**Kick-off memo: restaurant food delivery robot with four shelves**

Restaurants are short of runners. Staff load this robot in the kitchen, pick tables on its screen, and it drives there and back by itself.

- **Business:** 3,000 a year. Works cost at most 2,500 dollars.
- **Load:** 10 kg on each of four shelves. A shelf holds two of the venues' own trays, 376 x 236 x 18 mm, lying flat, with 140 mm clear above it. Some venues will refit to three shelves with 190 mm clear. Top shelf no higher than 1,000 mm.
- **Size:** at most 600 long, 550 wide and 1,400 mm high, and 70 kg empty. It must turn round in an 850 mm aisle.
- **Driving:** 0.8 m/s; ramps of 5 degrees, forwards and in reverse; door sills of 10 mm. Fully loaded on the level, it stops within 0.35 m. Soup filled to 15 mm below the rim stays in the bowl.
- **People:** it sees the half circle ahead at ankle height. In front, it senses a touch before any hard part arrives. It has a stop button, and staff can push the stopped robot aside. A 30 N push on the head lifts no wheel.
- **Power:** 48 V, 11 hours at a mean 50 W, recharged within 5 hours. Our existing dock has two sprung contacts, 40 mm apart and 62 mm above the floor, which give 3 A and press with 10 N each. Plastic that holds live contacts must be UL 94 V-0.
- **Surroundings:** indoors, 5 to 35 °C, with spilt drinks, wet mopping and kitchen fat on the floor.

We are a mid-sized equipment maker with machining, sheet metal, welding, painting and final assembly. Outside suppliers offer casting, forging, plastics and rubber moulding, thermoforming, extrusion, turned parts, springs, printing and circuit boards.

The designer's answer:

**What the brief comes to**

Full mass is 63 + 40 = 103 kg. On 5 degrees that pulls back with 103 x 9.81 x sin 5° = 88 N. Rolling at 2% adds 20 N, so the wheels must push 108 N.

**1. Two venue trays, one behind the other**

Laid with their long sides across, two trays take 474 x 376 mm. The shelf is therefore 490 mm long, 495 over its corner beads, on a carrier 404 wide. Turned the other way they need 472 mm across; with the same margins and pillars the robot would be about 596 wide, over the limit of 550.

**2. Two leaning side pillars**

- Four corner posts would stand in the way of hands. A single rear mast would carry every shelf as a cantilever. A pillar at each side holds both ends and leaves front and back open.
- Across one half: carrier 202, play 0.4, bracket 9.2, upright 22.5, together 234. The shell ends at 250.
- The pillars lean back 45 mm per shelf, while the shelves stay above one another. Beside the top shelf about 225 mm of its length is then open ahead of the pillar, for a guest reaching in from the side.
- Each upright is a 60 x 22.5 extrusion in aluminium 6063-T6 with two solid ribs for the screws. With all load in the rear trays, 392 N x 193 mm = 76 N m reaches the feet. Half of it gives about 7 MPa across the bolt holes.
- Shelves sit 176 mm apart. Less 6 of carrier and a 1 mm pad, 169 is clear, and 160 under the bracket ledges. A second set of holes at 235 gives three shelves. Soft blanks shut the unused windows.

**3. Driven wheels in the middle, casters at the corners**

With the wheels at mid-length, the whole outline turns inside a 740 mm circle. Driven wheels at the rear caster row, 172 mm back, would swing the nose through a radius of 267 + 172 = 439 mm, or 878 across. That misses the aisle.

**4. Keeping six wheels on the floor**

- At the foot of a ramp a driven wheel has to drop 150 x 194 / 344 x tan 5° = 7.4 mm below the line of the casters. Fixed axles would hang there without grip.
- Each wheel sits on a trailing rocker, 85 mm behind its pivot, with 5.7 degrees of swing: 8.4 mm at the tyre.
- A coil spring gives 46 N at 147 mm from the pivot. Tyre load is 46 x 147/85, plus 10 from the damper and 34 of own weight: about 125 N empty and 142 full.
- Forward thrust presses the tyre down by 75/85 of itself. Reversing uphill eases it. At a friction of 0.7 the pair then holds 0.7 x 285 / (1 + 0.7 x 0.88) = 123 N against 108.
- The casters are bought units with polyurethane springs. On average each carries (1,010 - 285)/4 = 181 N when full.

**5. Hub motors without gears**

- Each wheel needs 108 x 0.075 / 2 = 4.1 N m. An outer-rotor motor gives 5 N m rated and 10 peak at the 102 rpm that 0.8 m/s asks.
- A worm gear would hold on a ramp, but nobody could push the robot aside. The hub motor rolls freely, and relays short its phases in a stop.
- The hub is die-cast A380 and runs on 6004 and 6002 bearings. The fixed C45 axle is clamped on a flat, which takes the torque. The hub's tyre is NBR, which bears fat, vulcanised on.

**6. A low, stiff base**

Two 9.53 mm plates, joined by six turned posts, form the chassis. The lower is steel, to keep weight down low, and the upper aluminium. The 48 V, 14 Ah pack, 52 cells of 3.5 Ah, hangs between the wheels on a door: 672 Wh / 50 W = 13.4 h. At 3 A it charges in about 4.7 h.

**7. Seeing and touching**

- The lidar looks out of a slot 155 to 182 mm above the floor. The slot runs back to 92 mm behind the lidar's middle, which opens about 20 degrees behind square on each side.
- Two depth cameras, splayed 25 degrees each way, look out of the brow.
- The rubber bumper leads the hard covers by 9 mm, and the switch strip inside closes within 2.

**8. Cables out of sight**

Motor leads leave through grooves in the axles and loop to the drivers on the battery housing. Head power climbs the left pillar; data and the stop loop climb the right. Rear cover leads have slack, so they are plugged in before it shuts.

**9. Processes for 3,000 a year**

The cost aim sends the covers to injection moulding, where the tools are shared by thousands, and keeps most of the frame in laser-cut and bent sheet, which needs no tools of its own. It also asks for shared pieces: one upright fits either side, one carrier fits every level, and one caster deck serves both ends.

**Making**

- PC-ABS moulded: shells, base covers, head, shelves. Nylon with V-0 rating: dock block.
- Cut, or cut and bent: plates, decks, rockers, feet, carriers, frames.
- Extruded and sawn: uprights, tray brackets, axle saddles.
- Turned: posts, pins, axles. Die-cast and turned: hubs and their covers.
- Rubber moulded: tyres, bumper.
- Bought: motor parts, bearings, casters, dampers, battery, computer, sensors, touchscreen.

**Assembly and service**

1. Build the hub motors and clamp them into their rockers.
2. Fit dock block, rockers, wheel wells and caster decks to the bottom plate.
3. Add posts, springs, battery housing, boards and lidar; close with the upper plate.
4. Fit front cover, uprights, pillar cables, rear and top covers, then the head bridge.
5. Fit inner covers, neck, head and screen.
6. Fit the shelves from the lowest up, then bumper, white shells and battery.

For service, the lowest shelf (four bolts) and a lid (eight screws) open the way to computer, drivers and depth cameras.

**Check against the brief**

- Works cost: not costed; parts, tools and labour have to be priced against the 2,500 dollars. Shared pieces, moulded covers and untooled sheet serve it.
- 10 kg a shelf: to be tested; only the uprights' stress is worked out above.
- Two venue trays: met at nominal size, 376 mm between side lips 378 apart; how much the venues' trays vary has to be measured. Clear height: met, 160 mm at worst; with three shelves 219.
- Top shelf: met, 874 mm.
- Size: met, 530 x 500 x 1,269 mm. Mass: met, 63 kg.
- Aisle: met, under 740 mm.
- 0.8 m/s: met by the motor's rating.
- Ramps: torque met. Grip in reverse has only 14% in hand, and less at the ramp's foot, where the tyres hang lower and their springs press less. Wet, it is missed: at a friction of 0.5 the pair holds 0.5 x 285 / (1 + 0.5 x 0.88) = 99 N against 108. Stronger rocker springs must bring the pair's load to over 108 x 1.44 / 0.5 = 311 N; as that lightens the casters, the push on the head must be worked out again. Then to be tested, also on wet floors.
- Sills: missed from a standing start when full, where about 8 mm is estimated; 10 mm only when rolling. Stopped at a sill, the robot backs off slowly by itself and takes it at 0.4 m/s, to be tested: it then carries 103 x 0.4² / 2 = 8 J, and lifting the front casters takes 2 x 181 N x 10 mm = 3.6 J. No sensor looks behind, so it first warns through its speakers and then backs only 0.2 m, at 0.1 m/s; gathering speed at 0.5 m/s² takes 0.4² / (2 x 0.5) = 0.16 m. Somebody close behind can still be touched; this stays open until the rear cover has a switch strip too.
- Stopping: about 0.3 m estimated, to be tested. The tyres slide at 1.3 m/s²; down a 5 degree ramp that leaves 0.45, or some 0.7 m, so the controller holds it to 0.3 m/s on ramps, which are marked in its map. If wet tyres grip at 0.5 instead of 0.7, they hold 24 N less and 0.22 is left: 0.3² / (2 x 0.22) = 0.2 m, to be tested on a wet ramp.
- Soup: to be tested. A hard stop at 1.3 m/s² tilts the soup by 7.5 degrees, before it sloshes, and may nod the body by 1.6 degrees; floor strips rock it too. So soup and drinks want gentler braking and a lower speed, both still to be worked out.
- View ahead: met, about 220 degrees of opening.
- Touch sensed first: met for a foot or a wall, 2 mm of 9; missed for anything that meets only the covers or shelves higher up. Brow, shelves, pillars and head need switch strips of their own, whose seats and leads have to be worked out. At full speed the robot still runs on, so the sensors must slow it earlier.
- Stop button: met. Pushing aside: met by rolling or turning it, not straight sideways, and only slowly; the shorted motors resist with about 36 N at 0.1 m/s.
- 30 N at the head: estimated at about 50 N forwards (185 N on the rear casters x 344 mm / 1.2 m) and 37 N sideways (185 x 240 / 1.2), to be tested. The short base allows little more.
- 48 V: met. 11 hours: met, 13.4 h at 50 W with a new pack, and 11 h until it holds less than 82% of its charge. A 12 Ah pack would give 11.5 h when new and fall short below 96%. Recharge: about 4.7 h, to be tested. Computer and screen must be off meanwhile: their 15 + 10 W take 0.5 A of the 3, and 14 / 2.5 = 5.6 h is too long.
- Dock: place met, with contacts 40 mm apart and 51 to 73 mm up. Its push isn't held: 2 x 10 N exceeds the rolling resistance of 63 x 9.81 x 2% = 12 N, so the robot can creep off until it has brakes. V-0 plastic: met by the dock block; the bought sockets, plugs and switches are to be confirmed.
- Surroundings: temperature, spills, mopping and fat to be tested; fat can swell EPDM, so the bumper and its switch strip are NBR, like the tyres.

Two prices are too high. There is no holding brake, so a stopped, full robot creeps down a 5 degree ramp at about 0.2 m/s. Each hub motor needs a spring-applied brake of over 88 x 0.075 / 2 = 3.3 N m, with a hand release for pushing; its room has to be worked out. The battery comes out only from below, with the robot raised. That needs a stand that clamps the bottom plate, so that the robot can't tip or drop; where it grips, between casters and door, has to be worked out.

**Creeps on ramps, feels only low down**

The model that follows has no brakes, stronger rocker springs, upper and rear switch strips or battery stand yet. These hold up its release, and so do the costing and the tests of ramp speed and sill run-up.

design.py (build123d, millimetres) builds the pieces and their assembly, and ends with product, the parts list, where each made piece names the folder of its shop programs. Its other words: bodies: what moves as one, the first standing still; joins: how the copies of a body hold; joints: a tree, each at 0 in the pose drawn; stops: copies that meet at the end of a range; followers: pushed along until they touch; rolls: how it runs on the floor; springs: their two ends; order: each copy with the way it comes from, and how far; show: about six seconds of the product at work; along: threaded on before the wire is fixed; carries: the load of its use; yearly: how many are made in a year; spec: the ratings, loads, sizes and flows of such a product; drives: what moves each axis; tools: tool points with their payload; harnesses: wires and cables with their ends, holds and runs, cut to length. Part 1 of 4:

FILE: design.py
"""Four-tray restaurant serving robot on two hub motors and four casters, all sprung. X is forward, Y left, Z up."""
import math
from collections import namedtuple
from functools import cache

from build123d import *


SIDES = (-1, 1)  # right, left
X, Y, Z = Vector(1, 0, 0), Vector(0, 1, 0), Vector(0, 0, 1)
Fold = namedtuple("Fold", "plane path t r")  # bent sheet: the metal lies left of the path; r is the inside radius
WALL = 3  # moulded covers
SEAM = 0.4
THIN, MEDIUM, THICK = 1.9, 3.04, 6.35  # stock sheet
CLEAR = {3: 3.4, 4: 4.5, 5: 5.5, 6: 6.6, 8: 9}
CLOSE = {8: 8.2}  # holes that also locate
PILOT = {2.9: 2.3, 3.5: 2.8}  # for thread-forming screws
CLINCH = {3: (4.2, 6.3, 1.5, 0.9), 4: (5.4, 7.9, 2, 0.9), 8: (10.5, 12.7, 5.5, 1.4)}  # self-clinching nuts: hole, body, height, shank

# Side shells. Outlines are corners (x, z, radius).
HALF_WIDTH, LAND_Y, SHELL_Y, SHELL_EDGE, PANEL_DISH = 250, 239.5, 222, 16, 2
SIDE = [(156, 25, 30), (190, 160, 400), (204, 299, 130), (-40, 1056, 100), (-244, 1119, 32), (-158, 760, 1500), (-86, 385, 110), (-175, 304, 26), (-166, 25, 45)]
PANEL = [(90, 414, 14), (-68, 1022, 55), (-190, 1058, 24), (-120, 760, 1200), (-62, 478, 90), (30, 428, 120)]  # the ridge round the pillar's dished field
PANEL_FOOT = [(174, 326, 12), (-54, 1042, 82), (-219, 1093, 16), (-140, 763, 1500), (-73, 409, 50), (30, 370, 200)]  # where its bevel runs out
CHEEK = [(142, 43, 20), (172, 163, 380), (186, 305, 14), (-70, 372, 40), (-157, 295, 14), (-149, 43, 30)]  # dome over the wheel
CROWN = [(70, 105, 30), (88, 160, 100), (86, 228, 30), (-52, 288, 40), (-94, 215, 50), (-78, 105, 30)]  # its flat middle
SHELL_SEAM = [(230, 318), (170, 318), (-260, 464)]
SLOT_Z0, SLOT_Z1, SLOT_END = 155, 182, 103  # lidar slot
SHELL_BOSSES = [(-55, 1000), (20, 780), (85, 580), (144, 395), (-197, 1004), (-141, 790), (-103, 600), (-76, 455)]
CHEEK_BOSS, CHEEK_PEG = (-68, 381), (-133, 57)
CHEEK_SCREWS, CHEEK_SEAT_Y = [(183, 302), (144, 83)], 230

# Base covers. A plan is (front x, its corners' x and radius, half width, rear x, x where the rear chamfer starts).
SADDLE_Z, SADDLE_R, HORN_Z = 270, 50, 326
TOP_PLANS = {SLOT_Z1: (259, 247, 60, 221.6, -240, -170), 222: (258.2, 246.2, 60, 221.1, -239.2, -169.6), 228: (258, 246, 60, 221, -239, -169.5),
             234: (253, 240.5, 53, 220.9, -236, -169), 270: (219, 204, 12, 220.5, -216, -166.3), HORN_Z: (200, 193, 6, 219.8, -150, -136)}
NOSE_X, NOSE_HALF, NOSE_Z, NOSE_DRAFT, SPLAY = 257, 68, 246, 2, 25  # the prow that holds both depth cameras, at lens height
LENS_AT, POCKET_Z, EYE, EYE_FRAME = 39, 232, (50, 17), (1.5, 1)  # each window lies in a sunk frame: width, depth
REFLECTOR, REFLECTOR_AT, REFLECTOR_TURN = (52, 10, 1.5), (251.4, 133, 199), 3.1
SKIRT_PLAN, LIP_PLAN = (250, 240, 60), (258, 246, 60)  # front cover at the bumper and at the slot
FRONT_END_X, FRONT_HALF = 97, 221.6
EDGE_DEPTH, EDGE_H, EDGE_Z, EDGE_END_X = 15, 10, 47, 172  # safety edge: it fills the bumper from the skirt to the rubber
BUMPER_Z0, BUMPER_Z1, BUMPER_OUT, BUMPER_END_X = 27, 66, EDGE_DEPTH + WALL, 148  # it leads the hard covers by 9, and switches within 2
REAR_X, REAR_END_X, REAR_SEAT_X = -240, -150, -228
HATCH, HATCH_LEDGE, GASKET_T, GASKET_GAP = (-115, 170, -72, 72, 10), 20, 1.5, 1  # under the lowest tray: computer, drivers, depth cameras and their panes come out here
LID_Z, LID_SCREWS = SADDLE_Z - MEDIUM, [(x, s * 86) for x in range(-110, HATCH[1], 92) for s in SIDES]
VENT_Z, VENT_HALF, VENT_H, VENT_GAP = (88, 100, 112), 36, 6, 4  # lips of the louvres, all below the power board
SLEEVE_D, SLEEVE_L, SLEEVE_HOLE = 7, 2.5, 6.8  # the bumper's screws tighten on these and squeeze the rubber by a sixth

# Head
SCREEN_TILT = 23
SCREEN = Plane((-65, 0, 1174), x_dir=Y, z_dir=X.rotate(Axis.Y, -SCREEN_TILT))
GLASS, GLASS_R, LCD = (358, 194, 1.5), 46, (274, 164, 6)
BEZEL_DEPTH, HEAD_RIM = 27, (396, -107, 111, 58)  # a head section is (width, bottom, top, corner radius)
HEAD_BACK_X = -263
STOP_SEAT = Plane((-212, 0, 1228), x_dir=Y, z_dir=Z.rotate(Axis.Y, -4))
SKY_SEAT = Plane((-157, 0, 1259), x_dir=Y, z_dir=Z.rotate(Axis.Y, -12))  # the ceiling window lies flush with the roof
SKY_PANE_D, PANE_T, SKY_LEDGE = 34, 1.5, (3, 2)  # width and thickness of the ledge that the pane is bonded on
NECK_X0, NECK_X1, NECK_Z = -208, -98, 1068
FRAME_Z, FRAME_BACK_X, FRAME_DEPTH = 1106, -232, 20  # head frame
NECK_BOSSES = [(x, s * 90) for x in (-122, -168) for s in SIDES]
NECK_WAYS = [(-182, s * 135) for s in SIDES]  # cable ways
HEAD_SCREWS = [(s * 80, 1160) for s in SIDES]
BEZEL_SCREWS = [(s * 150, v) for s in SIDES for v in (-42, 52)]  # under the glass

# Trays and pillars
TRAY_L, TRAY_W, TRAY_DEPTH, TRAY_Z, TRAY_PITCH, THREE_TRAY_PITCH = 490, 404, 6, 345, 176, 235
TRAY_LEVELS = [TRAY_Z + k * TRAY_PITCH for k in range(4)]
SPARE_LEVELS = [TRAY_Z + k * THREE_TRAY_PITCH for k in (1, 2)]
RAIL_X0, RAIL_X1, RAIL_TOP, RAIL_HOLE_Z, LIP_W = -205, 174, 16, 8, 9.5
PAD_T, PAD_INSET = 1, 10
TRAY_SCREW_X, TRAY_SCREW_Z = (-190, 35, 148), 4
RAIL_EYE_X = 47  # an open hole ahead of the middle screw
UPRIGHT_X, UPRIGHT_STEP = 35, 45  # its middle at the lowest tray, and its set-back from tray to tray
LEAN = math.degrees(math.atan2(UPRIGHT_STEP, TRAY_PITCH))
UPRIGHT_W, UPRIGHT_T, UPRIGHT_WALL, UPRIGHT_Z0, UPRIGHT_Z1 = 60, 22.5, 2.5, 199, 1063
BOLT_HALF, BOLT_RIB = 15, (10, 19)  # screws each side of the upright's middle, and the solid ribs that take them
TRAY_BRACKET, LEDGE = (62, 9.2, 18.5), (26, 9)  # length, thickness and depth below the tray; reach and thickness of the ledge that carries the carrier
TRAY_BOLT_HALF, TRAY_BOLT_Y, TRAY_BOLT_HOLE = UPRIGHT_STEP / 2, 183, 6  # these go down through the carrier into the ledge
RAIL_PLAY, LIP_PLAY = 0.4, 0.5  # a side: rail to bracket, and tray to rail
BRACKET_PIN, BRACKET_PIN_DROP, BRACKET_GROOVE = (3, 12), 8, (10.2, 3.2)  # two pins level each tray bracket; its screws' heads lie in a groove
SLIP = 0.03  # holes that slip over a pin are so much over size; in the upright 0.02 of it is left after anodising
SLOT_PLAY = 0.2  # of two pins the second lies in a slot, which leaves it so much each way
SEAT_DEPTH, SEAT_PILOT = 7, {3: 2.8, 5: 4.8}  # the upright has these holes and slots in both faces, and their pilots go through
BLANK_PEG = (3.3, 6)  # soft, and pushed into those holes
UPRIGHT_Y = TRAY_W / 2 + RAIL_PLAY + TRAY_BRACKET[1]
INNER_Y = UPRIGHT_Y - WALL
INNER_SCREW_Z, INNER_FIXED_Z, INNER_SLOT = (430, 620, 770, 970), 620, 6  # one round hole sets the inner cover's height; the others are slots along the upright
INNER_PLAY, NECK_GAP = 0.3, 0.9  # room for that cover's length to vary: at its windows and lower end, and under the neck

# Chassis
PLATE_Z, PLATE_T, UPPER_Z = 30, 9.53, 186
PLATE_TOP, UPPER_TOP = PLATE_Z + PLATE_T, UPPER_Z + PLATE_T
POST_D, POST_FLATS, POST_THREAD = 15.875, (13, 15), 22
SPIGOT_HOLE, SPIGOT_D, SPIGOT_L, DOWEL = 12, 11.92, 5, (5, 12)
POSTS = [(a * 112, s * 192) for a in SIDES for s in SIDES]
TOP_SCREWS, TOP_SPACER = [(x, s * 125) for x in (-165, 160) for s in SIDES], 65
BRACKET_W, BRACKET_FOOT, BRACKET_HOLE = 20, 17, 17.5  # cover brackets: width, and both holes from the corner
FRONT_SCREW_Y, SLOT_SCREW_Y, REAR_SCREW_Y, FRONT_SEAT_X = 40, 140, 48, 244
BUMPER_SCREWS = [(228, -18), (228, 18), (186, -206), (186, 206)]
LIDAR_X, LIDAR_D, LIDAR_SHEET = 195, 68, 1.21
SPEAKERS, SWITCH_AT, SOCKET_AT = [(s * 100, 140) for s in SIDES], (-24, 155), (24, 155)  # (y, z) in the rear wall
DOCK_X, DOCK_Y, DOCK_W, DOCK_H = -215, 20, 16, 22  # each contact's terminal, and the size of its face
DOCK_HIGH, DOCK_WALL, DOCK_BACK, DOCK_FRONT, CONTACT_SCREW_X = 32, 2.5, REAR_X + 0.9 - DOCK_X, 12, -14
DOCK_TOP, DOCK_SCREWS = PLATE_TOP + DOCK_HIGH, [(-14, 0), (6, 0)]
PEG_SEAT_Y, PEG_D, PEG_HOLE, PANEL_D = 220, 7, 10, 16
FOOT_BOLTS, FOOT_SCREWS = [(-BOLT_HALF, 24), (BOLT_HALF, 24), (0, 82.7)], [(a * 22, y) for a in SIDES for y in (-30, -48)]
FOOT_X, FOOT_DOWELS, BRIDGE_BOLT_Z = 69.1, [(0, -22), (0, -52)], 1053
UPRIGHT_DOWELS = [(11.9, 36), (-25.5, 65)]  # one in each rib: they set the upright's height, and its top within 0.3 fore and aft
REAR_WAY, FRONT_WAY, WAY_D = (-160, 0), (62, -86), 40  # cable ways in the upper plate
LIDAR_Z, LIDAR_HOLES, LIDAR_FEET = 118, [(a * 18, s * 18) for a in SIDES for s in SIDES], [(a * 14, s * 52) for a in SIDES for s in SIDES]
FILLER_HALF, FILLER_GAP, FILLER_SCREWS = 46, 0.7, [(109, s * 29) for s in SIDES]
CAMERA, CAMERA_HOLE, CAMERA_FEET = (48, 16, 18), 14, [(150, s * 38) for s in SIDES]  # its screws lie under the hatch
SKY_SHELF_Z, SKY_HOLE = 1231, 12

# Drive and suspension. The body rests on six springs: a sprung caster under each corner, and each hub motor on a trailing rocker with
# a coil spring and a damper. Both tyres together carry 250 N when empty and 285 N when full, when the body stands 2.5 lower. Driving presses
# them down and braking eases them, so that they slide at 1.3 m/s2 when full, before the rear casters would lift
WHEEL_R, TRACK, TYRE_W = 75, 390, 44
PIVOT_X, ROCKER_Y, ROCKER_W, ROCKER_TOP, ROCKER_SWING = 85, 128, 48, 24, 5.7
PIN_D, BUSH_D, BUSH_FLANGE, PIVOT_SCREW_X, PIVOT_DOWELS = 12, 14, 1.5, (-20, 4), [(-24, -15), (8, 15)]
PIVOT_HALF = ROCKER_W / 2 + BUSH_FLANGE + 0.3 + MEDIUM
SPRING_X, SPRING_D, SPRING_WIRE, SPRING_COILS, SPRING_FREE = -62, 36, 3, 10, 107  # 2.3 N/mm: 46 N, and 12 N at the droop stop, so the upper plate seats by its weight
SPRING_Z = WHEEL_R + ROCKER_TOP
SPRING_POSTS = [(SPRING_X, s * ROCKER_Y) for s in SIDES]
DAMPER_D, DAMPER_PITCH, DAMPER_L, DAMPER_ROD, DAMPER_CAP, DAMPER_STROKE = 14, 1.5, 92, 4, 8, 20  # screwed through the upper plate; the rod bears on the rocker over the axle
DAMPERS, DAMPER_Z = [(0, s * ROCKER_Y) for s in SIDES], SPRING_Z + DAMPER_CAP + DAMPER_STROKE / 2
STOP_D, STOP_WALL, DROOP_STOP, BUMP_STOP = 25.4, 5, 40.6, 70.9
AXLE_D, AXLE_END, AXLE_FLAT, TIP_D, TIP_Z = 20, -95, 8.4, 15, 10  # along the axle from the tyre's middle, outward
SHANK_D, SHANK_END, COLLAR_D, COLLAR_Z = 19.8, -27, 24, 6
GROOVE_W, GROOVE_FLOOR, GROOVE_ENDS = 6.35, 4, {-1: 0, 1: -6}  # phase leads on -X, encoder leads on +X
SADDLE, CLAMP_T, CLAMP_BOLT_X = (58, 34), 9.53, 18
FLAT_Z, FLAT_L = ROCKER_Y - TRACK / 2, SADDLE[1] + 0.2  # the clamp plate lies between the flat's two shoulders, and sets the track
CLAMP_POINTS = [(a * CLAMP_BOLT_X, s * ROCKER_Y) for s in SIDES for a in SIDES]
HUB_R, HUB_BORE_R, HUB_MOUTH, RING_HALF, HUB_SCREW_R = 67, 63, -19, 16, 59.5
SEAT_FIT, STATOR_FIT, BUSH_FIT = 0.02, 0.04, 0.04  # interference: outer rings N7, stator s5, bushes r7
RING_PLAY, WAVE_GAP = 0.01, 1  # the inner rings stand still under their load, so they slide (g5), and a wave washer takes up the stack
DISC, DISC_LIFT, DISC_RECESS = (48, 32, 0.7), 0.2, 0.8  # code disc: outside, bore, thickness; its seat above the bearing
INBOARD, OUTBOARD, INBOARD_Z = (20, 27, 42, 12), (15, 20.4, 32, 9), -24  # bearings 6004 and 6002: bore, inner ring, outside, width
CASTER_X, CASTER_Y, CASTER_H, CASTER_R, CASTER_TRAIL, CASTER_HOLES, CASTER_WAY = 172, 120, SPRING_Z, 37.5, 22, 56, 136
CASTER_PLATE, CASTER_PLATE_T, CASTER_HALF = 70, 2.5, 22
CASTER_LINK, CASTER_SWING = 40, 13  # the wheels hang on a link, and rise 9
CASTERS = [(a * CASTER_X, s * CASTER_Y) for a in (1, -1) for s in SIDES]
DECK_POSTS, DECK_TOP = [(14, -201), (-18, 0), (14, 201)], CASTER_H + THICK

# Electrics
BATTERY, BATTERY_LUG_X, HOUSING_H = (220, 96, 84), 118, 88
BATTERY_POINTS = [(a * BATTERY_LUG_X, s * 11) for a in SIDES for s in SIDES]
BATTERY_LUGS, DOOR, DOOR_SCREWS = (2 * BATTERY_LUG_X + 18, 40, 5.5), (278, 136, 4.76), [(a * 70, s * 60) for a in SIDES for s in SIDES]
LUG_WAY = (268, 42)  # passes the lugs, and the plug on the pack's end
HOUSING_SCREWS = [(a * 95, s * 62) for a in SIDES for s in SIDES]
HOUSING_TOP, HOUSING_Y = PLATE_TOP + HOUSING_H + THIN, BATTERY[1] / 2 + 1 + THIN
BOARD_T, BOARD_SPACER = 1.6, 10
POWER_BOARD, DRIVER_BOARD, HEAD_BOARD = (80, 170, 64, 158), (90, 90, 78, 74), (56, 76, 44, 64)  # size, and spacing of the holes
DRIVER_X, HEAD_BOARD_X = 48, -150
RESISTOR, RESISTOR_Y, RESISTOR_FEET, RESISTOR_FOOT_T = (16, 50, 16), -138, [(-10.7, 19.85), (10.7, -19.85)], 2.5  # 50 W aluminium case, on the rear caster deck
COMPUTER, COMPUTER_X, COMPUTER_FEET = (120, 110, 36), -25, [(a * 45, s * 62) for a in SIDES for s in SIDES]
MOUTHS = {"USB-A": (12.5, 5.1, 12), "USB-C": (8.4, 2.6, 6.5), "JST XH 4": (12.5, 5.9, 5), "JST XH 3": (10, 5.9, 5), "JST GH 4": (6.4, 4.4, 3), "XT30": (10.3, 5.3, 6)}  # wide, high, deep
DISPLAY_BACK = 30


def port(kind, at, out, row=Y):
    return kind, Plane(at, x_dir=row, z_dir=out)


PORTS = {  # the sockets of bought units, in each unit's own frame
    "Computer": {name: port(kind, (a * COMPUTER[0] / 2, y, 14), X * a) for name, kind, a, y in (
        ("supply", "JST XH 4", -1, -6), ("sound", "JST GH 4", -1, 16), ("head", "USB-A", -1, -40), ("lidar", "USB-A", 1, -40), ("right camera", "USB-A", 1, -14), ("left camera", "USB-A", 1, 14))},
    "Display": {name: port(kind, (u, 20, -DISPLAY_BACK), -Z, X) for name, kind, u in (("data", "USB-C", -60), ("supply", "JST XH 3", 5), ("camera", "USB-C", 60))},
    "Battery": {"power": port("XT30", (-BATTERY[0] / 2, 0, 22), -X)},
    "Lidar": {"data": port("USB-C", (-LIDAR_D / 2 - 1, 0, 14), -X)},
    "Depth camera": {"data": port("USB-C", (0, 0, -CAMERA[2]), -Z, X)},
    "Ceiling camera": {"data": port("USB-C", (0, 18, 9.5), Y, X)},
}

SERVING, SERVING_FLOOR = (236, 376, 18), 4  # the venue's own trays


# ---------------------------------------------------------------- shapes that many pieces use

def turns(corners, inset=0):
    """Each corner (u, v, radius) of a polygon, moved in by inset: start of its arc, apex, end, and the angle turned."""
    points = [Vector(c[0], c[1]) for c in corners]
    hand = math.copysign(1, sum(a.cross(b).Z for a, b in zip(points, points[1:] + points[:1])))
    for k, (point, corner) in enumerate(zip(points, corners)):
        come, go = (point - points[k - 1]).normalized(), (points[(k + 1) % len(points)] - point).normalized()
        angle = math.atan2(come.cross(go).Z, come.dot(go)) * hand
        apex = point + Z.cross(come + go) * (hand * inset / (1 + come.dot(go)))
        radius = max(corner[2] - inset * math.copysign(1, angle), 0.8) if corner[2:] and corner[2] else 0
        leg = radius * math.tan(abs(angle) / 2)
        yield apex - come * leg, apex, apex + go * leg, abs(angle)


def rounded(corners, inset=0):
    """A flat face through corners (u, v) or (u, v, radius)."""
    arcs, edges = list(turns(corners, inset)), []
    for (start, apex, end, _), following in zip(arcs, arcs[1:] + arcs[:1]):
        if (end - start).length > 1e-6:
            edges.append(Edge.make_tangent_arc(start, apex - start, end))
        edges.append(Edge.make_line(end, following[0]))
    face = Face(Wire(edges))
    return face if face.normal_at().Z > 0 else -face


def oblong(u0, u1, v0, v1, r=0):
    return [(u0, v0, r), (u1, v0, r), (u1, v1, r), (u0, v1, r)]


def mirrored(half):
    """The whole of an outline that is symmetric about v = 0."""
    return half + [(c[0], -c[1], *c[2:]) for c in reversed(half) if c[1]]


def prism(plane, corners, depth, draft=0, inset=0):
    """An outline drawn depth along its plane's normal; it narrows by draft degrees."""
    foot = plane * rounded(corners, inset)
    if not draft:
        return Solid.extrude(foot, plane.z_dir * depth)
    top = plane.offset(depth) * rounded(corners, inset + abs(depth) * math.tan(math.radians(draft)))
    return Solid.make_loft([foot.outer_wire(), top.outer_wire()], ruled=True)


def peg(at, along, d, length, draft=0):
    """A round boss or hole that is d across at its start, and widens by draft degrees."""
    plane = Plane(Vector(at), z_dir=along)
    return Solid.make_cone(d / 2, d / 2 + length * math.tan(math.radians(draft)), length, plane) if draft else Solid.make_cylinder(d / 2, length, plane)


def ring(plane, corners, inset=0):
    """One section of a sculpted body: the control points of each of its arcs and straights."""
    arcs, strips = list(turns(corners, inset)), []
    for (start, apex, end, angle), following in zip(arcs, arcs[1:] + arcs[:1]):
        pull = 4 / 3 * math.tan(angle / 4) / math.tan(angle / 2)
        strips += [[start, start + (apex - start) * pull, end + (apex - end) * pull, end], [end, following[0]]]
    return [[plane.from_local_coords(p) for p in strip] for strip in strips]


def between(a, b, share):
    return [[p + (q - p) * share for p, q in zip(*pair)] for pair in zip(a, b)]


def lofted(*spans):
    """A solid through spans of sections. A span starts and ends on a section, and is drawn toward those between."""
    faces = [Face.make_bezier_surface(list(strip)) for span in spans for strip in zip(*span)]
    caps = [Face(Wire([Edge.make_bezier(*strip) for strip in end])) for end in (spans[0][0], spans[-1][-1])]
    return Solid(Shell(faces + caps)).fix()


def folded(fold):
    """The section of a bent sheet, in its plane."""
    points, near, far = [Vector(*p) for p in fold.path], [], []
    ways = [(b - a).normalized() for a, b in zip(points, points[1:])]
    for point, come, go in zip(points, ways[:1] + ways, ways + ways[-1:]):
        turn = come.cross(go).Z
        other = point + Z.cross(come + go) * (fold.t / (1 + come.dot(go)))
        radii = (0, 0) if abs(turn) < 1e-9 else (fold.r + fold.t, fold.r) if turn > 0 else (fold.r, fold.r + fold.t)
        near.append((point.X, point.Y, radii[0]))
        far.append((other.X, other.Y, radii[1]))
    return fold.plane * rounded(near + far[::-1])


def turned(profile):
    """The half section (r, z) of a round piece, ready to revolve about Z."""
    return Plane.XZ * rounded(profile)


def level(z):
    return Plane.XY.offset(z)


def flank(y):
    """The plane y to the right of the middle, looking out."""
    return Plane.XZ.offset(y)


def across(x):
    return Plane.YZ.offset(x)


def sloped(x, z, degrees):
    """A plane through (x, z) that rises toward the front."""
    return Plane((0, 0, z - x * math.tan(math.radians(degrees))), x_dir=X.rotate(Axis.Y, -degrees), z_dir=Z.rotate(Axis.Y, -degrees))


def pin_seats(pins, d):
    """A round hole for the first of two pins, and for the second a slot that points at it: they set place and angle, and leave the distance free."""
    (u0, v0), (u1, v1) = pins
    with BuildSketch() as seats:
        with Locations((u0, v0)):
            Circle((d + SLIP) / 2)
        with Locations((u1, v1)):
            SlotCenterToCenter(2 * SLOT_PLAY, d + SLIP, rotation=math.degrees(math.atan2(v1 - v0, u1 - u0)))
    return seats.sketch


def upright_x(z):
    return UPRIGHT_X - (z - TRAY_Z - RAIL_HOLE_Z) * UPRIGHT_STEP / TRAY_PITCH


def bracket_x(z):
    """The middle of the brackets for a tray at z."""
    return round(upright_x(z + RAIL_HOLE_Z))


def left_of(right):
    with BuildPart() as left:
        add(right)
        mirror(about=Plane.XZ, mode=Mode.REPLACE)
    return left.part


# ---------------------------------------------------------------- side shells and inner covers
# Each *_body(w) is the outer shape with w taken off all round: w = WALL gives the room inside.

@cache
def side_body(w=0):
    land, crown = LAND_Y - w, HALF_WIDTH - w
    plate = lofted([ring(flank(SHELL_Y - bool(w)), SIDE, w), ring(flank(land), SIDE, w + 1), ring(flank(land), SIDE, SHELL_EDGE)])

    def swell(foot, top, *heights):
        return [between(ring(flank(y), foot), ring(flank(y), top), share) for y, share in ((land - 0.2, 0), *heights, (crown, 1))]

    bevel = swell(PANEL_FOOT, PANEL, (land + 0.5, 0.14), (crown - 3, 0.5))
    panel = lofted(bevel, [bevel[-1], *[ring(flank(crown - PANEL_DISH), PANEL, inset) for inset in (9, 24)]])
    cheek = lofted(swell(CHEEK, CROWN, (land + 0.5, 0.08), (crown, 0.25)))
    return plate + panel + cheek


def past_seam(z):
    """All that lies between the shells' seam and the height z."""
    return prism(flank(SHELL_Y - 2), SHELL_SEAM + [(SHELL_SEAM[-1][0], z), (SHELL_SEAM[0][0], z)], 32, -0.6, -0.05)


def shell_wall(x, z):
    return max(-point.Y for point, _ in side_body(WALL).find_intersection_points(Axis((x, 0, z), -Y)))


def shell_boss(x, z, y=SHELL_Y):
    """A cored post that stands on the inside of a white shell and reaches in to y."""
    length = shell_wall(x, z) - y
    skin = peg((x, -CHEEK_SEAT_Y, z), -Y, 2 * PEG_D, 30) - side_body(WALL / 2)
    return peg((x, -y, z), -Y, PEG_D, length + 2 * WALL, 0.6) - skin - peg((x, -y, z), -Y, PILOT[3.5] + 0.1, length - 0.5, -0.6)


@cache
def make_pillar_shell_right():
    with BuildPart() as shell:
        add(side_body())
        add(side_body(WALL), mode=Mode.SUBTRACT)
        add(past_seam(0), mode=Mode.SUBTRACT)
        add([shell_boss(x, z) for x, z in SHELL_BOSSES])
    return shell.part


def make_pillar_shell_left():
    return left_of(make_pillar_shell_right())


def slot_notch(w=0):
    return prism(flank(SHELL_Y - 2), oblong(SLOT_END, 230, SLOT_Z0, SLOT_Z1, 3), 32, -1, -w * 0.75)


def cheek_wells(w=0):
    return [peg((x, -(CHEEK_SEAT_Y + WALL - w), z), -Y, 9.5 + 1.6 * w, 20, 2) for x, z in CHEEK_SCREWS]


@cache
def make_base_shell_right():
    with BuildPart() as shell:
        add(side_body())
        add(side_body(WALL) - slot_notch(WALL) - cheek_wells(WALL), mode=Mode.SUBTRACT)
        add([past_seam(1200), slot_notch(), *cheek_wells()], mode=Mode.SUBTRACT)
        add([peg((x, -SHELL_Y, z), -Y, 4, 14) for x, z in CHEEK_SCREWS], mode=Mode.SUBTRACT)
        add(shell_boss(*CHEEK_BOSS))
        add(shell_boss(*CHEEK_PEG, PEG_SEAT_Y - 6))  # plugs into a grommet on the chassis
    return shell.part


def make_base_shell_left():
    return left_of(make_base_shell_right())


@cache
def inner_body(w=0):
    dish = lofted([ring(flank(SHELL_Y + bool(w)), SIDE, w), ring(flank(INNER_Y + w), SIDE, w + 0.5), ring(flank(INNER_Y + w), SIDE, 6)])
    haunch = lofted([ring(flank(y + w * 0.8), oblong(NECK_X0 + side + w, NECK_X1 - side - w, z + w * 0.6, NECK_Z + 6, 4 - w))
                     for y, z, side in ((INNER_Y + 1, 1012, 0.5), (INNER_Y - 6, 1050, 0.8), (INNER_Y - 26, 1063, 1.6))])
    return dish + haunch


def bracket_outline(x=0, z=0, play=0):
    return oblong(x - TRAY_BRACKET[0] / 2, x + TRAY_BRACKET[0] / 2, z - TRAY_BRACKET[2] - play, z + RAIL_TOP + play)


def inner_cuts():
    """Lower end, the notch for the neck, and a bracket's window at each level of both tray settings."""
    start = flank(SHELL_Y + 2)
    windows = [prism(start, bracket_outline(bracket_x(z), z, INNER_PLAY), -50, -0.6, -SEAM / 2) for z in TRAY_LEVELS + SPARE_LEVELS]
    ends = [oblong(-260, 260, 0, HORN_Z + SEAM + INNER_PLAY), oblong(NECK_X0 - SEAM, NECK_X1 + SEAM, NECK_Z - NECK_GAP, 1150)]
    return [prism(start, outline, -50, -0.6) for outline in ends] + windows


def inner_wells(w=0):
    return [peg((x, -(SHELL_Y - WALL + w), z), Y, 8 + 1.6 * w, 13 + w, 2) for x, z in SHELL_BOSSES + [CHEEK_BOSS]]


@cache
def make_inner_cover_right():
    with BuildPart() as cover:
        add(inner_body())
        add(inner_body(WALL) - inner_wells(WALL), mode=Mode.SUBTRACT)
        add(inner_cuts() + inner_wells(), mode=Mode.SUBTRACT)
        holes = [(x, z, 4) for x, z in SHELL_BOSSES + [CHEEK_BOSS]] + [(upright_x(INNER_FIXED_Z) + BOLT_HALF, INNER_FIXED_Z, CLEAR[4])]
        add([peg((x, -SHELL_Y, z), Y, d, 15) for x, z, d in holes], mode=Mode.SUBTRACT)
        with BuildSketch(flank(UPRIGHT_Y)), Locations([(upright_x(z) + BOLT_HALF, z) for z in INNER_SCREW_Z if z != INNER_FIXED_Z]):
            SlotOverall(INNER_SLOT, CLEAR[4], rotation=90 + LEAN)
        extrude(amount=-WALL, mode=Mode.SUBTRACT)
    return cover.part


def make_inner_cover_left():
    return left_of(make_inner_cover_right())


def make_window_blank():  # shuts a window that has no bracket; two more come with the robot for the three-tray setting
    with BuildPart() as blank:
        add(prism(flank(0), bracket_outline(), -WALL, 1))
        add([peg((a * BOLT_HALF, 0, RAIL_HOLE_Z - BRACKET_PIN_DROP), -Y, *BLANK_PEG, -0.6) for a in SIDES])
        chamfer(blank.edges().group_by(Axis.Y)[0], 0.5)
    return blank.part


# ---------------------------------------------------------------- base covers and bumper

def base_plan(front, corner, r, half, rear, chamfer):
    return mirrored([(front, 0, 1000), (corner, half, r), (chamfer, half, 12), (rear, 150, 50)])


def front_plan(front, corner, r, end=FRONT_END_X):
    return mirrored([(front, 0, 1000), (corner, FRONT_HALF - 1.6, r), (end, FRONT_HALF + (FRONT_END_X - end) * 0.011, 4)])


def eye_plane(s):
    """The outer face of the prow in front of one depth camera."""
    out = X.rotate(Axis.Y, -NOSE_DRAFT).rotate(Axis.Z, s * SPLAY)
    along = Y.rotate(Axis.Z, s * SPLAY)
    return Plane(Vector(NOSE_X, 0, NOSE_Z) + along * (s * LENS_AT), x_dir=along, z_dir=out)


def reflector_plane(s):
    x, y, z = REFLECTOR_AT
    return Plane((x, s * y, z), x_dir=Y.rotate(Axis.Z, s * REFLECTOR_TURN), z_dir=X.rotate(Axis.Z, s * REFLECTOR_TURN)).offset(-1.2)


@cache
def top_body(w=0):
    a, b, c, d, e, f = [ring(level(z - (w if z == HORN_Z else bool(w) if z == SLOT_Z1 else w * 0.45)), base_plan(*plan), w) for z, plan in TOP_PLANS.items()]
    hood = lofted([a, b], [b, c, d], [d, between(d, e, 0.7)], [between(d, e, 0.7), e, between(e, f, 0.4)], [between(e, f, 0.4), f])
    saddle = prism(across(-300), [(-206, SADDLE_Z, SADDLE_R), (206, SADDLE_Z, SADDLE_R), (208, 380), (-208, 380)], 600, inset=-w)
    pocket = prism(level(POCKET_Z - w), mirrored([(NOSE_X + 28, 108), (NOSE_X - 31, 64, 4)]), 36, -3, -w)
    back = NOSE_X - NOSE_HALF * math.tan(math.radians(SPLAY))
    prow, lean = mirrored([(NOSE_X, 0, 22), (back, NOSE_HALF, 5), (170, NOSE_HALF, 5)]), math.tan(math.radians(NOSE_DRAFT))
    foot, brim, crest = [ring(level(z), prow, w + (z - NOSE_Z) * lean) for z in (212, 257 - w * 0.3, 264 - w * 0.7)]
    rebate = prism(level(LID_Z - GASKET_GAP - w), oblong(*HATCH), 12, -2, -HATCH_LEDGE - SEAM - w)
    return hood - saddle - pocket + lofted([foot, brim], [brim, crest, ring(level(SADDLE_Z - 0.5 - w), prow, 20)]) - rebate


def upright_notches():
    return [prism(level(SLOT_Z1 - 2), oblong(-22, 112, s * (UPRIGHT_Y - 0.6), s * 240), 150, -0.6) for s in SIDES]


def top_wells(w=0):
    return [peg((x, y, UPPER_TOP + TOP_SPACER + WALL - w), Z, 10 + 1.8 * w, 12, 3) for x, y in TOP_SCREWS]


def top_front_cores():
    """Camera windows and reflector recesses, which open forward."""
    cores = []
    for s in SIDES:
        at, half = eye_plane(s).offset(-WALL).origin, EYE[0] / 2 * math.cos(math.radians(SPLAY))
        window = oblong(at.Y - half, at.Y + half, NOSE_Z - EYE[1] / 2, NOSE_Z + EYE[1] / 2, 8)
        frame = prism(across(at.X - 12), window, 80, -0.6, -EYE_FRAME[0]) & prism(eye_plane(s).offset(-EYE_FRAME[1]), oblong(-90, 90, -20, 20), 100)
        cores.append(prism(across(at.X - 14), window, 90, -1) + frame)
        cores.append(prism(reflector_plane(s), oblong(-REFLECTOR[0] / 2, REFLECTOR[0] / 2, -REFLECTOR[1] / 2, REFLECTOR[1] / 2, 4), 60, -5, -0.2))
    return cores


def cheek_boss(at, s):
    """Boss on a base cover for one of the side shell's seen screws."""
    return peg((at[0], s * CHEEK_SEAT_Y, at[1]), Y * -s, 7.5, 11, 1)


def cheek_pilot(at, s):
    return peg((at[0], s * CHEEK_SEAT_Y, at[1]), Y * -s, PILOT[3.5] + 0.1, 14, -0.6)


def lid_pilots():
    return [peg((x, y, LID_Z), -Z, PILOT[3.5] + 0.1, 11.5, -0.6) for x, y in LID_SCREWS]


def make_top_cover():
    with BuildPart() as cover:
        add(top_body())
        add(top_body(WALL) - top_wells(WALL), mode=Mode.SUBTRACT)
        add([cheek_boss(CHEEK_SCREWS[0], s) for s in SIDES] + [peg((x, y, LID_Z), -Z, 7.5, 14, -0.6) for x, y in LID_SCREWS])
        add([prism(level(SADDLE_Z), oblong(*HATCH), -12), *lid_pilots()], mode=Mode.SUBTRACT)
        add(upright_notches() + top_wells() + top_front_cores() + [cheek_pilot(CHEEK_SCREWS[0], s) for s in SIDES], mode=Mode.SUBTRACT)
        add([peg((x, y, SADDLE_Z), -Z, CLEAR[4], 12) for x, y in TOP_SCREWS], mode=Mode.SUBTRACT)
    return cover.part


def make_service_lid():
    with BuildPart() as lid:
        extrude(rounded(oblong(*HATCH), -HATCH_LEDGE), MEDIUM)
        with Locations(LID_SCREWS):
            Hole(4 / 2)
    return lid.part


def make_lid_gasket():  # keeps spills out; drawn free, and squeezed by a third
    with BuildPart() as gasket:
        extrude(rounded(oblong(*HATCH), -9) - rounded(oblong(*HATCH), -2), GASKET_T)
    return gasket.part


@cache
def front_body(w=0):
    skirt, lip = front_plan(*SKIRT_PLAN, end=80), front_plan(*LIP_PLAN, end=80)
    deck = sloped(FRONT_END_X, SLOT_Z0 + 0.5 - w, -0.6)
    a, b, c, d = ring(level(30), skirt, w), ring(level(BUMPER_Z1), skirt, w), ring(level(120), lip, w), ring(deck.offset(w - 5), lip, w)
    return lofted([a, b], [b, c, d], [d, ring(deck, lip, w), ring(deck, lip, 5)]) - prism(sloped(FRONT_END_X, PLATE_TOP + SEAM, 0.6), oblong(0, 300, -300, 300), -30)


def deck_notches():
    """Ways for the lidar and the front posts, open to the rear so that the cover slides on. The slot filler shuts the lidar's."""
    ways = [(LIDAR_X, 0, LIDAR_D / 2 + 2)] + [(x, y, POST_D / 2 + 1.5) for x, y in POSTS if x > 0]
    return [prism(level(SLOT_Z0 - 10), [(x + r, y - r, r - 1), (x + r, y + r, r - 1), (70, y + r + 2), (70, y - r - 2)], 45) for x, y, r in ways]


FRONT_SEATS = [(FRONT_SEAT_X, s * FRONT_SCREW_Y, PLATE_TOP + BRACKET_HOLE) for s in SIDES]  # behind the bumper


def front_sinks(w=0):
    return [peg(Vector(at) + X * (WALL - w), X, 8.5 + w, 6, 3) for at in FRONT_SEATS]


def make_front_cover():
    with BuildPart() as cover:
        add(front_body())
        add(prism(across(FRONT_END_X), oblong(-178, 178, SLOT_Z0 - 1, UPPER_Z - SEAM), WALL, 1))  # back wall of the slot
        add(front_body(WALL), mode=Mode.SUBTRACT)
        split(bisect_by=across(FRONT_END_X))
        add([cheek_boss(CHEEK_SCREWS[1], s) for s in SIDES])
        add([peg(at, X, 12, WALL, 5) for at in FRONT_SEATS])
        add(front_sinks(), mode=Mode.SUBTRACT)
        holes = FRONT_SEATS + [(FRONT_END_X, s * SLOT_SCREW_Y, UPPER_Z - BRACKET_HOLE) for s in SIDES]
        add([peg(at, X, CLEAR[4], 4) for at in holes] + [peg((240, 0, EDGE_Z), X, 6, 15)], mode=Mode.SUBTRACT)
        add(deck_notches() + [cheek_pilot(CHEEK_SCREWS[1], s) for s in SIDES], mode=Mode.SUBTRACT)
    return cover.part


@cache
def bumper_body(w=0):
    plan, out, low, high = front_plan(*SKIRT_PLAN, end=80), w - BUMPER_OUT, BUMPER_Z0 + w, BUMPER_Z1 - w
    a, b, c, d, e, f = [ring(level(z), plan, inset) for z, inset in ((low, -10), (low, out), (BUMPER_Z0 + 7, out), (BUMPER_Z1 - 16, out), (high, out), (high, -4))]
    return lofted([a, b, c], [c, d], [d, e, f])


POST_NOTCHES = [oblong(100, CASTER_X - x + 12, y - 30 * math.copysign(1, y), y + 12 * math.copysign(1, y), 10) for x, y in DECK_POSTS if y]  # round the front deck's screws


def bumper_ways():
    """Room for the front cover above, for casters and screws in the flange below, and for the side shells, whose corners the ends follow."""
    plan, r = front_plan(*SKIRT_PLAN, end=80), CASTER_WAY / 2
    return [prism(level(BUMPER_Z1 - 8), plan, 12, inset=-0.3), prism(level(BUMPER_Z0 - 2), plan, 8, inset=32), prism(flank(-HALF_WIDTH), SIDE, 2 * HALF_WIDTH, inset=-1),
            *[prism(level(BUMPER_Z0 - 2), oblong(x - 2 * r, x + r, y - r, y + r, r - 0.5), 8) for x, y in CASTERS[:2]],
            *[prism(level(BUMPER_Z0 - 2), notch, 8) for notch in POST_NOTCHES]]


def make_bumper():
    with BuildPart() as bumper:
        add(bumper_body())
        add([bumper_body(WALL), *bumper_ways()], mode=Mode.SUBTRACT)
        split(bisect_by=across(BUMPER_END_X))
        add([peg((x, y, PLATE_Z), -Z, SLEEVE_HOLE, WALL) for x, y in BUMPER_SCREWS], mode=Mode.SUBTRACT)
    return bumper.part


REAR_PLAN = mirrored([(REAR_END_X + 20, 221.8, 4), (-170, 221.2, 12), (REAR_X, 150, 50)])
REAR_SCREWS = [(s * REAR_SCREW_Y, z) for z in (PLATE_TOP + BRACKET_HOLE, UPPER_Z - BRACKET_HOLE) for s in SIDES]


@cache
def rear_body(w=0):
    taper = [(REAR_X - 10, 26.6), (-120, 25), (-120, SLOT_Z1), (REAR_X - 10, SLOT_Z1 - 1.6)]
    return prism(level(20), REAR_PLAN, 170, inset=w) & prism(flank(-250), taper, 500, inset=w)


def rear_mouth():
    return prism(level(20), REAR_PLAN, 170, inset=10)


def rear_wells(w=0):
    return [peg((REAR_SEAT_X - WALL + w, y, z), -X, 9 + 1.6 * w, 13, 2) for y, z in REAR_SCREWS]


def rear_notches():
    """The rear casters swing through the lower flange."""
    return [peg((x, y, 20), Z, CASTER_WAY - 8, 15) for x, y in CASTERS[2:]]


def louvres(w=0):
    """Scoops behind the wall that open only upward, and drain outward."""
    return [prism(across(REAR_X + w / 2), oblong(-VENT_HALF - w, VENT_HALF + w, z - VENT_H - w, z - w / 6), WALL + VENT_GAP + w / 3, 3) for z in VENT_Z]


def make_rear_cover():
    with BuildPart() as cover:
        add(rear_body())
        add([rear_body(WALL) - rear_wells(WALL), rear_mouth() - rear_wells(WALL), *rear_wells(), *rear_notches()], mode=Mode.SUBTRACT)
        add(louvres(WALL))
        add(louvres(), mode=Mode.SUBTRACT)
        split(bisect_by=across(REAR_END_X), keep=Keep.BOTTOM)
        with BuildSketch(across(REAR_X)):
            with Locations(REAR_SCREWS):
                Circle(CLEAR[4] / 2)
            with Locations(SWITCH_AT, SOCKET_AT):
                Circle(PANEL_D / 2 + 0.1)  # 16 mm panel switch, GX16 socket
            with Locations(SPEAKERS):
                Circle(1.75)
                for k in (1, 2, 3):
                    with PolarLocations(6.5 * k, 6 * k):
                        Circle(1.75)
            with Locations([(s * DOCK_Y, (PLATE_TOP + DOCK_TOP + THIN) / 2) for s in SIDES]):
                RectangleRounded(DOCK_W + 2.5, DOCK_HIGH + THIN + 2, 1)
        extrude(amount=REAR_SEAT_X - REAR_X, mode=Mode.SUBTRACT)
    return cover.part


def make_camera_pane():
    with BuildPart() as pane:
        with BuildSketch():
            RectangleRounded(EYE[0] + 6, EYE[1] + 3, 4)
        extrude(amount=PANE_T)
    return pane.part


def make_reflector():
    with BuildPart() as lens:
        with BuildSketch():
            RectangleRounded(*REFLECTOR[:2], 4)
        extrude(amount=REFLECTOR[2])
    return lens.part


# ---------------------------------------------------------------- head covers

def head_section(width, bottom, top, r):
    return oblong(-width / 2, width / 2, bottom, top, r)


@cache
def head_barrel(w=0):
    rim = ring(SCREEN.offset(-BEZEL_DEPTH + (0.5 if w else 0)), head_section(*HEAD_RIM), w)
    waist = ring(Plane((-178, 0, 1168), x_dir=Y, z_dir=X.rotate(Axis.Y, -8)), head_section(388, -84, 90, 54), w)
    shoulder = ring(across(HEAD_BACK_X + w), head_section(380, 1090, 1224, 42), w)
    back = ring(across(HEAD_BACK_X + w), head_section(352, 1126, 1210, 26))
    return lofted([rim, waist, between(waist, shoulder, 0.7)], [between(waist, shoulder, 0.7), shoulder, back])


@cache
def head_body(w=0):
    stop_bay = prism(STOP_SEAT.offset(-w), [(-21, -21, 19), (21, -21, 19), (27, 70), (-27, 70)], 40, -20, -w * 0.7)
    return head_barrel(w) - stop_bay


def head_wells(w=0):
    return [peg((FRAME_BACK_X - WALL + w, y, z), -X, 9 + 1.6 * w, 32, 1.5) for y, z in HEAD_SCREWS]


def neck_ways(z, depth):
    return [prism(level(z), oblong(x - 13, x + 13, y - 24, y + 24, 10), depth, -1) for x, y in NECK_WAYS]


def head_floor_cores():
    return neck_ways(FRAME_Z + 4, -80) + [peg((x, y, FRAME_Z), -Z, 11.5, 76, 1) for x, y in NECK_BOSSES]


def head_roof_cores():
    window = peg(SKY_SEAT.origin - Z * 7, Z, SKY_PANE_D - 2 * SKY_LEDGE[0], 12, 1) + peg(SKY_SEAT.origin, SKY_SEAT.z_dir, SKY_PANE_D + 0.4, 55, 10)
    return [window, peg(STOP_SEAT.origin - Z * 5, Z, 16.5, 90, 0.6)]  # 16 mm stop button


@cache
def head_shell():
    pad = prism(SKY_SEAT.offset(-SKY_LEDGE[1]), [(-20, -30), (20, -30), (22, 42), (-22, 42)], WALL, -60)  # under the window; it runs back into the stop button's bay
    with BuildPart() as shell:
        add(head_body())
        add([head_body(WALL) - head_wells(WALL) - pad, *head_wells()], mode=Mode.SUBTRACT)
        add([peg((FRAME_BACK_X, y, z), -X, CLEAR[4], 5) for y, z in HEAD_SCREWS], mode=Mode.SUBTRACT)
    return shell.part


def make_head_housing():
    with BuildPart() as housing:
        add(head_shell())
        add(head_floor_cores() + head_roof_cores(), mode=Mode.SUBTRACT)
    return housing.part


@cache
def bezel_body(w=0):
    face = -w * (GLASS[2] + 2.5) / WALL
    return lofted([ring(level(-BEZEL_DEPTH - bool(w)), head_section(*HEAD_RIM), w), ring(level(face - 5), head_section(390, -105.5, 108, 56), w),
                   ring(level(face), head_section(GLASS[0] + 9, -100.5, 101, GLASS_R + 4), w * 0.8)])


def bezel_wells(w=0):
    return [peg((u, v, WALL - w - FRAME_DEPTH), Z, 8.5 + 1.6 * w, 22, 1.5) for u, v in BEZEL_SCREWS]


def make_bezel():
    with BuildPart() as bezel:
        add(bezel_body())
        add([bezel_body(WALL) - bezel_wells(WALL), *bezel_wells()], mode=Mode.SUBTRACT)
        with BuildSketch():
            RectangleRounded(GLASS[0] + 0.6, GLASS[1] + 0.6, GLASS_R + 0.3)
        extrude(amount=-GLASS[2], mode=Mode.SUBTRACT)
        with BuildSketch():
            RectangleRounded(LCD[0] + 2, LCD[1] + 2, 2)
        extrude(amount=-LCD[2], mode=Mode.SUBTRACT)
        with Locations(BEZEL_SCREWS):
            Hole(CLEAR[4] / 2)
    return bezel.part

@cache
def neck_plinth(w=0):
    """Spans both pillars, and narrows from their sloping tops up into the head's sides."""
    def at(half, rise, ends):
        flat = ring(Plane.XY, oblong(NECK_X0 + ends, NECK_X1 - ends, -half, half, 4 + ends), w)
        return [[Vector(p.X, p.Y, NECK_Z - bool(w) if rise is None else 1074 + rise - w * 0.9 - (p.X - NECK_X1) * 0.275 * (1 - rise / 70)) for p in strip] for strip in flat]
    foot, edge, crest, flat = at(SHELL_Y - 0.2, None, 0), at(SHELL_Y - 0.7, -2.5, 0.5), at(SHELL_Y - 0.8, 0, 0.6), at(SHELL_Y - 6, 0.3, 0.8)
    return lofted([foot, edge], [edge, crest, flat], [flat, at(198, 2, 9), at(180, 34, 14)])


@cache
def neck_body(w=0):
    return neck_plinth(w) - head_barrel(-0.3 - w * 0.85)


def neck_ends():
    """Notches through which the cables leave for the pillars."""
    return [prism(level(NECK_Z - 2), oblong(NECK_X0 + 8, NECK_X0 + 40, s * 214, s * 230), 20, 1) for s in SIDES]


def neck_bores():
    return [peg((x, y, NECK_Z + MEDIUM), Z, 4.6, 36, 0.6) for x, y in NECK_BOSSES]


def make_neck():
    with BuildPart() as neck:
        add(neck_body())
        add([neck_body(WALL), *neck_ends(), *neck_ways(NECK_Z + 2, 45)], mode=Mode.SUBTRACT)
        for x, y in NECK_BOSSES:  # stand on the bridge and carry the head frame
            cradle = min(point.Z for point, _ in head_barrel().find_intersection_points(Axis((x, y, 0), Z))) - WALL / 2
            with Locations((x, y)):
                add(Solid.revolve(turned([(0, NECK_Z + MEDIUM), (5.2, NECK_Z + MEDIUM), (5.5, cradle), (5.1, FRAME_Z), (0, FRAME_Z)]), 360, Axis.Z))
        add(neck_bores(), mode=Mode.SUBTRACT)
    return neck.part


def make_sky_pane():
    with BuildPart() as pane:
        with BuildSketch():
            Circle(SKY_PANE_D / 2)
        extrude(amount=PANE_T)
    return pane.part


def make_screen_glass():
    with BuildPart() as glass:
        with BuildSketch():
            RectangleRounded(*GLASS[:2], GLASS_R)
        extrude(amount=-GLASS[2])
    return glass.part


# ---------------------------------------------------------------- trays

TRAY_HALF, TRAY_NOTCH = TRAY_W / 2 - MEDIUM - LIP_PLAY, 36
TRAY_BAYS, TRAY_BAY_Y = [(66, 49), (21, -131)], TRAY_BOLT_Y - 7  # the rim steps in round the carrier's bolts


def tray_plan(bays):
    side = [corner for front, rear in bays for corner in ((front, TRAY_HALF, 4), (front, TRAY_BAY_Y, 6), (rear, TRAY_BAY_Y, 6), (rear, TRAY_HALF, 4))]
    return mirrored([(TRAY_L / 2 - TRAY_NOTCH, 48, 18), (TRAY_L / 2, 78, 14), (TRAY_L / 2, TRAY_HALF, 56), *side,
                     (-TRAY_L / 2, TRAY_HALF, 36), (-TRAY_L / 2, 78, 14), (TRAY_NOTCH - TRAY_L / 2, 48, 18)])


TRAY_PLAN, PAD_PLAN = tray_plan(TRAY_BAYS), tray_plan([(TRAY_BAYS[0][0], TRAY_BAYS[1][1])])
GUARDS = [[(RAIL_X1 - 1, 186, 4), (RAIL_X1 + 7, 207, 8), (TRAY_L / 2 + 3, 207, 60), (TRAY_L / 2 + 3, 136, 8), (TRAY_L / 2 - 14, 120, 4)],
          [(RAIL_X0 + 2, 182, 4), (RAIL_X0 - 3, 204, 5), (-TRAY_L / 2 - 3, 204, 35), (-TRAY_L / 2 - 3, 150, 8), (14 - TRAY_L / 2, 134, 4)]]  # beads round the front and rear corners
GUARD_TOP = 3.5


def ledge_screws(z):
    return [(bracket_x(z) + a * BOLT_HALF, z + RAIL_HOLE_Z) for a in SIDES]


def bracket_pins(z):
    return [(x, height - BRACKET_PIN_DROP) for x, height in ledge_screws(z)]


def tray_bolts(z):
    return [(bracket_x(z) + a * TRAY_BOLT_HALF, s * TRAY_BOLT_Y) for s in SIDES for a in SIDES]


CARRIER_HOLES = sorted({at for z in TRAY_LEVELS + SPARE_LEVELS for at in tray_bolts(z)})  # one carrier fits every level
# One lip for each tray screw. An end is its x at the foot, and how far it slopes.
LIPS = [((RAIL_X0 + 3, 4), (-138, 1)), ((27, 0.5), (43, 0.5)), ((73, 1), (RAIL_X1 + 14, 32))]


def tray_lip(s, rear, front, w=0):
    """The hollow ridge inside a side rail."""
    y0, y1 = s * (TRAY_HALF - LIP_W + w), s * (TRAY_HALF - w)
    foot, top = oblong(rear[0], front[0], y0, y1, 1), oblong(rear[0] + rear[1], front[0] - front[1], y0 + s * 0.5, y1 - s * 0.2, 1)
    return lofted([ring(level(-TRAY_DEPTH - 0.5 if w else -WALL), foot), ring(level(RAIL_TOP - w), top)])


def tray_slab(plan, top, edge):
    """A plate whose upper edge is rounded."""
    foot, side = ring(level(-TRAY_DEPTH), plan, 0.3), ring(level(top - edge), plan, 0.5)
    return lofted([foot, side], [side, ring(level(top), plan, 0.6), ring(level(top), plan, 0.5 + edge)])


TRAY_GUARDS = [[(x, s * y, r) for x, y, r in guard] for guard in GUARDS for s in SIDES]


def tray_hollows():
    cells = [cell for (rear, front), x in zip(LIPS, TRAY_SCREW_X)
             for cell in (((rear[0] + 2.4, rear[1] * 0.9), (x - 2.7, 0.2)), ((x + 2.7, 0.2), (front[0] - 2.6, front[1] * 0.92)))]
    reliefs = [prism(across(RAIL_X0 - 1), [(s * 168, -10), (s * 210, -10), (s * 210, 0.2), (s * (TRAY_HALF - 0.5), 0.2), (s * (TRAY_HALF - 3.2), -WALL), (s * 168, -WALL)],
                     RAIL_X1 - RAIL_X0 + 2) for s in SIDES]
    return [tray_lip(s, *ends, 2.6) for s in SIDES for ends in cells] + reliefs


def tray_pilots(s):
    return [peg((x, s * (TRAY_HALF - 7.5), TRAY_SCREW_Z), Y * s, PILOT[2.9], 50) for x in TRAY_SCREW_X]


def make_tray():
    with BuildPart() as tray:
        add([tray_slab(TRAY_PLAN, PAD_T, 2), *[tray_slab(guard, GUARD_TOP, 4) for guard in TRAY_GUARDS]])
        add(prism(level(0), TRAY_PLAN, GUARD_TOP + 0.5, -30, 5.5), mode=Mode.SUBTRACT)  # floor inside the rim
        add([prism(level(-WALL), plan, -5, -2, 3.2) for plan in (TRAY_PLAN, *TRAY_GUARDS)], mode=Mode.SUBTRACT)
        add([tray_lip(s, *ends) for s in SIDES for ends in LIPS])
        add(tray_hollows() + tray_pilots(-1) + tray_pilots(1), mode=Mode.SUBTRACT)
    return tray.part


def make_tray_pad():  # under the serving trays
    with BuildPart() as pad:
        extrude(rounded(PAD_PLAN, PAD_INSET), PAD_T)
    return pad.part


def make_serving_tray():
    with BuildPart() as tray:
        outline = oblong(-SERVING[0] / 2, SERVING[0] / 2, -SERVING[1] / 2, SERVING[1] / 2, 30)
        foot, side, brim, crest, lip, floor, cove, mouth = [ring(level(z), outline, inset) for z, inset in (
            (0, 12), (4, 2), (SERVING[2] - 3, 0), (SERVING[2], 0), (SERVING[2], 4), (SERVING_FLOOR, 22), (SERVING_FLOOR, 12), (SERVING[2] + 1, 8))]
        add(lofted([foot, side, brim], [brim, crest, lip]))
        add(lofted([floor, cove, mouth]), mode=Mode.SUBTRACT)
    return tray.part


def make_dish():
    with BuildPart() as dish:
        def leaf(z, size):
            return ring(level(z), [(u * size, v * size, r * size) for u, v, r in mirrored([(100, 0, 7), (42, 64, 66), (-44, 64, 66), (-96, 0, 12)])])
        add(lofted([leaf(8, 0.4), leaf(10, 0.8), leaf(36, 1)]))
        add(lofted([leaf(12, 0.38), leaf(14, 0.76), leaf(37, 0.96)]), mode=Mode.SUBTRACT)
        with PolarLocations(36, 3, 90):
            Cone(4, 7, 11, align=(Align.CENTER, Align.CENTER, Align.MIN))
    return dish.part


CARRIER = Fold(Plane.YZ, [(-TRAY_W / 2, RAIL_TOP - 1), (-TRAY_W / 2, -WALL - MEDIUM), (TRAY_W / 2, -WALL - MEDIUM), (TRAY_W / 2, RAIL_TOP - 1)], MEDIUM, 3)


def make_tray_carrier():
    with BuildPart() as carrier:
        extrude(Pos(X=RAIL_X0) * folded(CARRIER), RAIL_X1 - RAIL_X0, X)
        add(prism(flank(-250), [(RAIL_X0, -10), (RAIL_X1, -10), (RAIL_X1, 4, 3), (RAIL_X1 - 19, RAIL_TOP - 1, 25), (RAIL_X0, RAIL_TOP - 1, 6)], 500), mode=Mode.INTERSECT)
        with BuildSketch(), Locations(((RAIL_X0 + RAIL_X1) / 2, 0)), GridLocations(168, 0, 2, 1):
            RectangleRounded(130, 340, 15)
        extrude(amount=-WALL - MEDIUM, mode=Mode.SUBTRACT)
        with Locations(CARRIER_HOLES):
            Hole(TRAY_BOLT_HOLE / 2)
        with BuildSketch(Plane.XZ):
            with Locations((RAIL_EYE_X, TRAY_SCREW_Z)):
                Circle(CLEAR[4] / 2)
            with Locations([(x, TRAY_SCREW_Z) for x in TRAY_SCREW_X]):
                Circle(3.2 / 2)
        extrude(amount=TRAY_W, both=True, mode=Mode.SUBTRACT)
        add([peg((x, s * (TRAY_W / 2 - 1.3), TRAY_SCREW_Z), Y * s, 3.2, 2, 45) for x in TRAY_SCREW_X for s in SIDES], mode=Mode.SUBTRACT)
    return carrier.part


def tray_bracket_section():
    """From the upright's face inward: a lead-in at the top, and a ledge that sets the tray's height and level."""
    thick, seat = TRAY_BRACKET[1], -WALL - MEDIUM
    reach, under, heel = thick + LEDGE[0], seat - LEDGE[1], -TRAY_BRACKET[2]
    floor, (low, high) = thick - BRACKET_GROOVE[1], [RAIL_HOLE_Z + a * BRACKET_GROOVE[0] / 2 for a in SIDES]
    return rounded([(0, heel, 0.5), (thick, heel, 1), (thick, under, 2), (reach, under, 2), (reach, seat, 1), (thick, seat, 2), (thick, low, 0.8), (floor, low), (floor, high),
                    (thick, high, 0.8), (thick, RAIL_TOP - 1.5), (thick - 1.2, RAIL_TOP, 1), (0, RAIL_TOP, 0.5)])


def make_tray_bracket():
    with BuildPart() as bracket:
        extrude(Plane.YZ * tray_bracket_section(), TRAY_BRACKET[0] / 2, both=True)
        for d, z in ((CLEAR[5], RAIL_HOLE_Z), (BRACKET_PIN[0], RAIL_HOLE_Z - BRACKET_PIN_DROP)):
            with Locations(Plane.XZ), Locations((0, z)), GridLocations(2 * BOLT_HALF, 0, 2, 1):
                Hole(d / 2)
        with Locations([(a * TRAY_BOLT_HALF, UPRIGHT_Y - TRAY_BOLT_Y) for a in SIDES]):
            Hole(5 / 2)
    return bracket.part


# ---------------------------------------------------------------- pillar and head frames

def upright_section():
    """Outline and voids of the extrusion. Every screw goes through one of its two solid ribs."""
    half, thick, inner, outer = UPRIGHT_W / 2, UPRIGHT_T / 2, *BOLT_RIB
    cells = [(-inner, inner)] + [(a * outer, a * (half - UPRIGHT_WALL)) for a in SIDES]
    return oblong(-half, half, -thick, thick, 2), [oblong(*cell, UPRIGHT_WALL - thick, thick - UPRIGHT_WALL, 1) for cell in cells]


UPRIGHT_L = (UPRIGHT_Z1 - UPRIGHT_Z0) / math.cos(math.radians(LEAN))


def upright_plane(y=0):
    return Plane((upright_x(UPRIGHT_Z0), y, UPRIGHT_Z0), x_dir=X.rotate(Axis.Y, -LEAN), z_dir=Z.rotate(Axis.Y, -LEAN))


BRIDGE_BOLTS = [(upright_x(BRIDGE_BOLT_Z) + a * BOLT_HALF, BRIDGE_BOLT_Z) for a in SIDES]


def along_upright(x, z):
    at = upright_plane().to_local_coords(Vector(x, 0, z))
    return at.X, at.Z


def upright_holes():
    """Screw holes (x, z, d) in the upright's own frame."""
    holes = [(x, z, 5) for x, z in BRIDGE_BOLTS + [at for z in TRAY_LEVELS + SPARE_LEVELS for at in ledge_screws(z)]]
    holes += [(FOOT_X + x, UPPER_TOP + z, CLEAR[6]) for x, z in FOOT_BOLTS] + [(upright_x(z) + BOLT_HALF, z, 4) for z in INNER_SCREW_Z]
    return [(*along_upright(x, z), d) for x, z, d in holes]
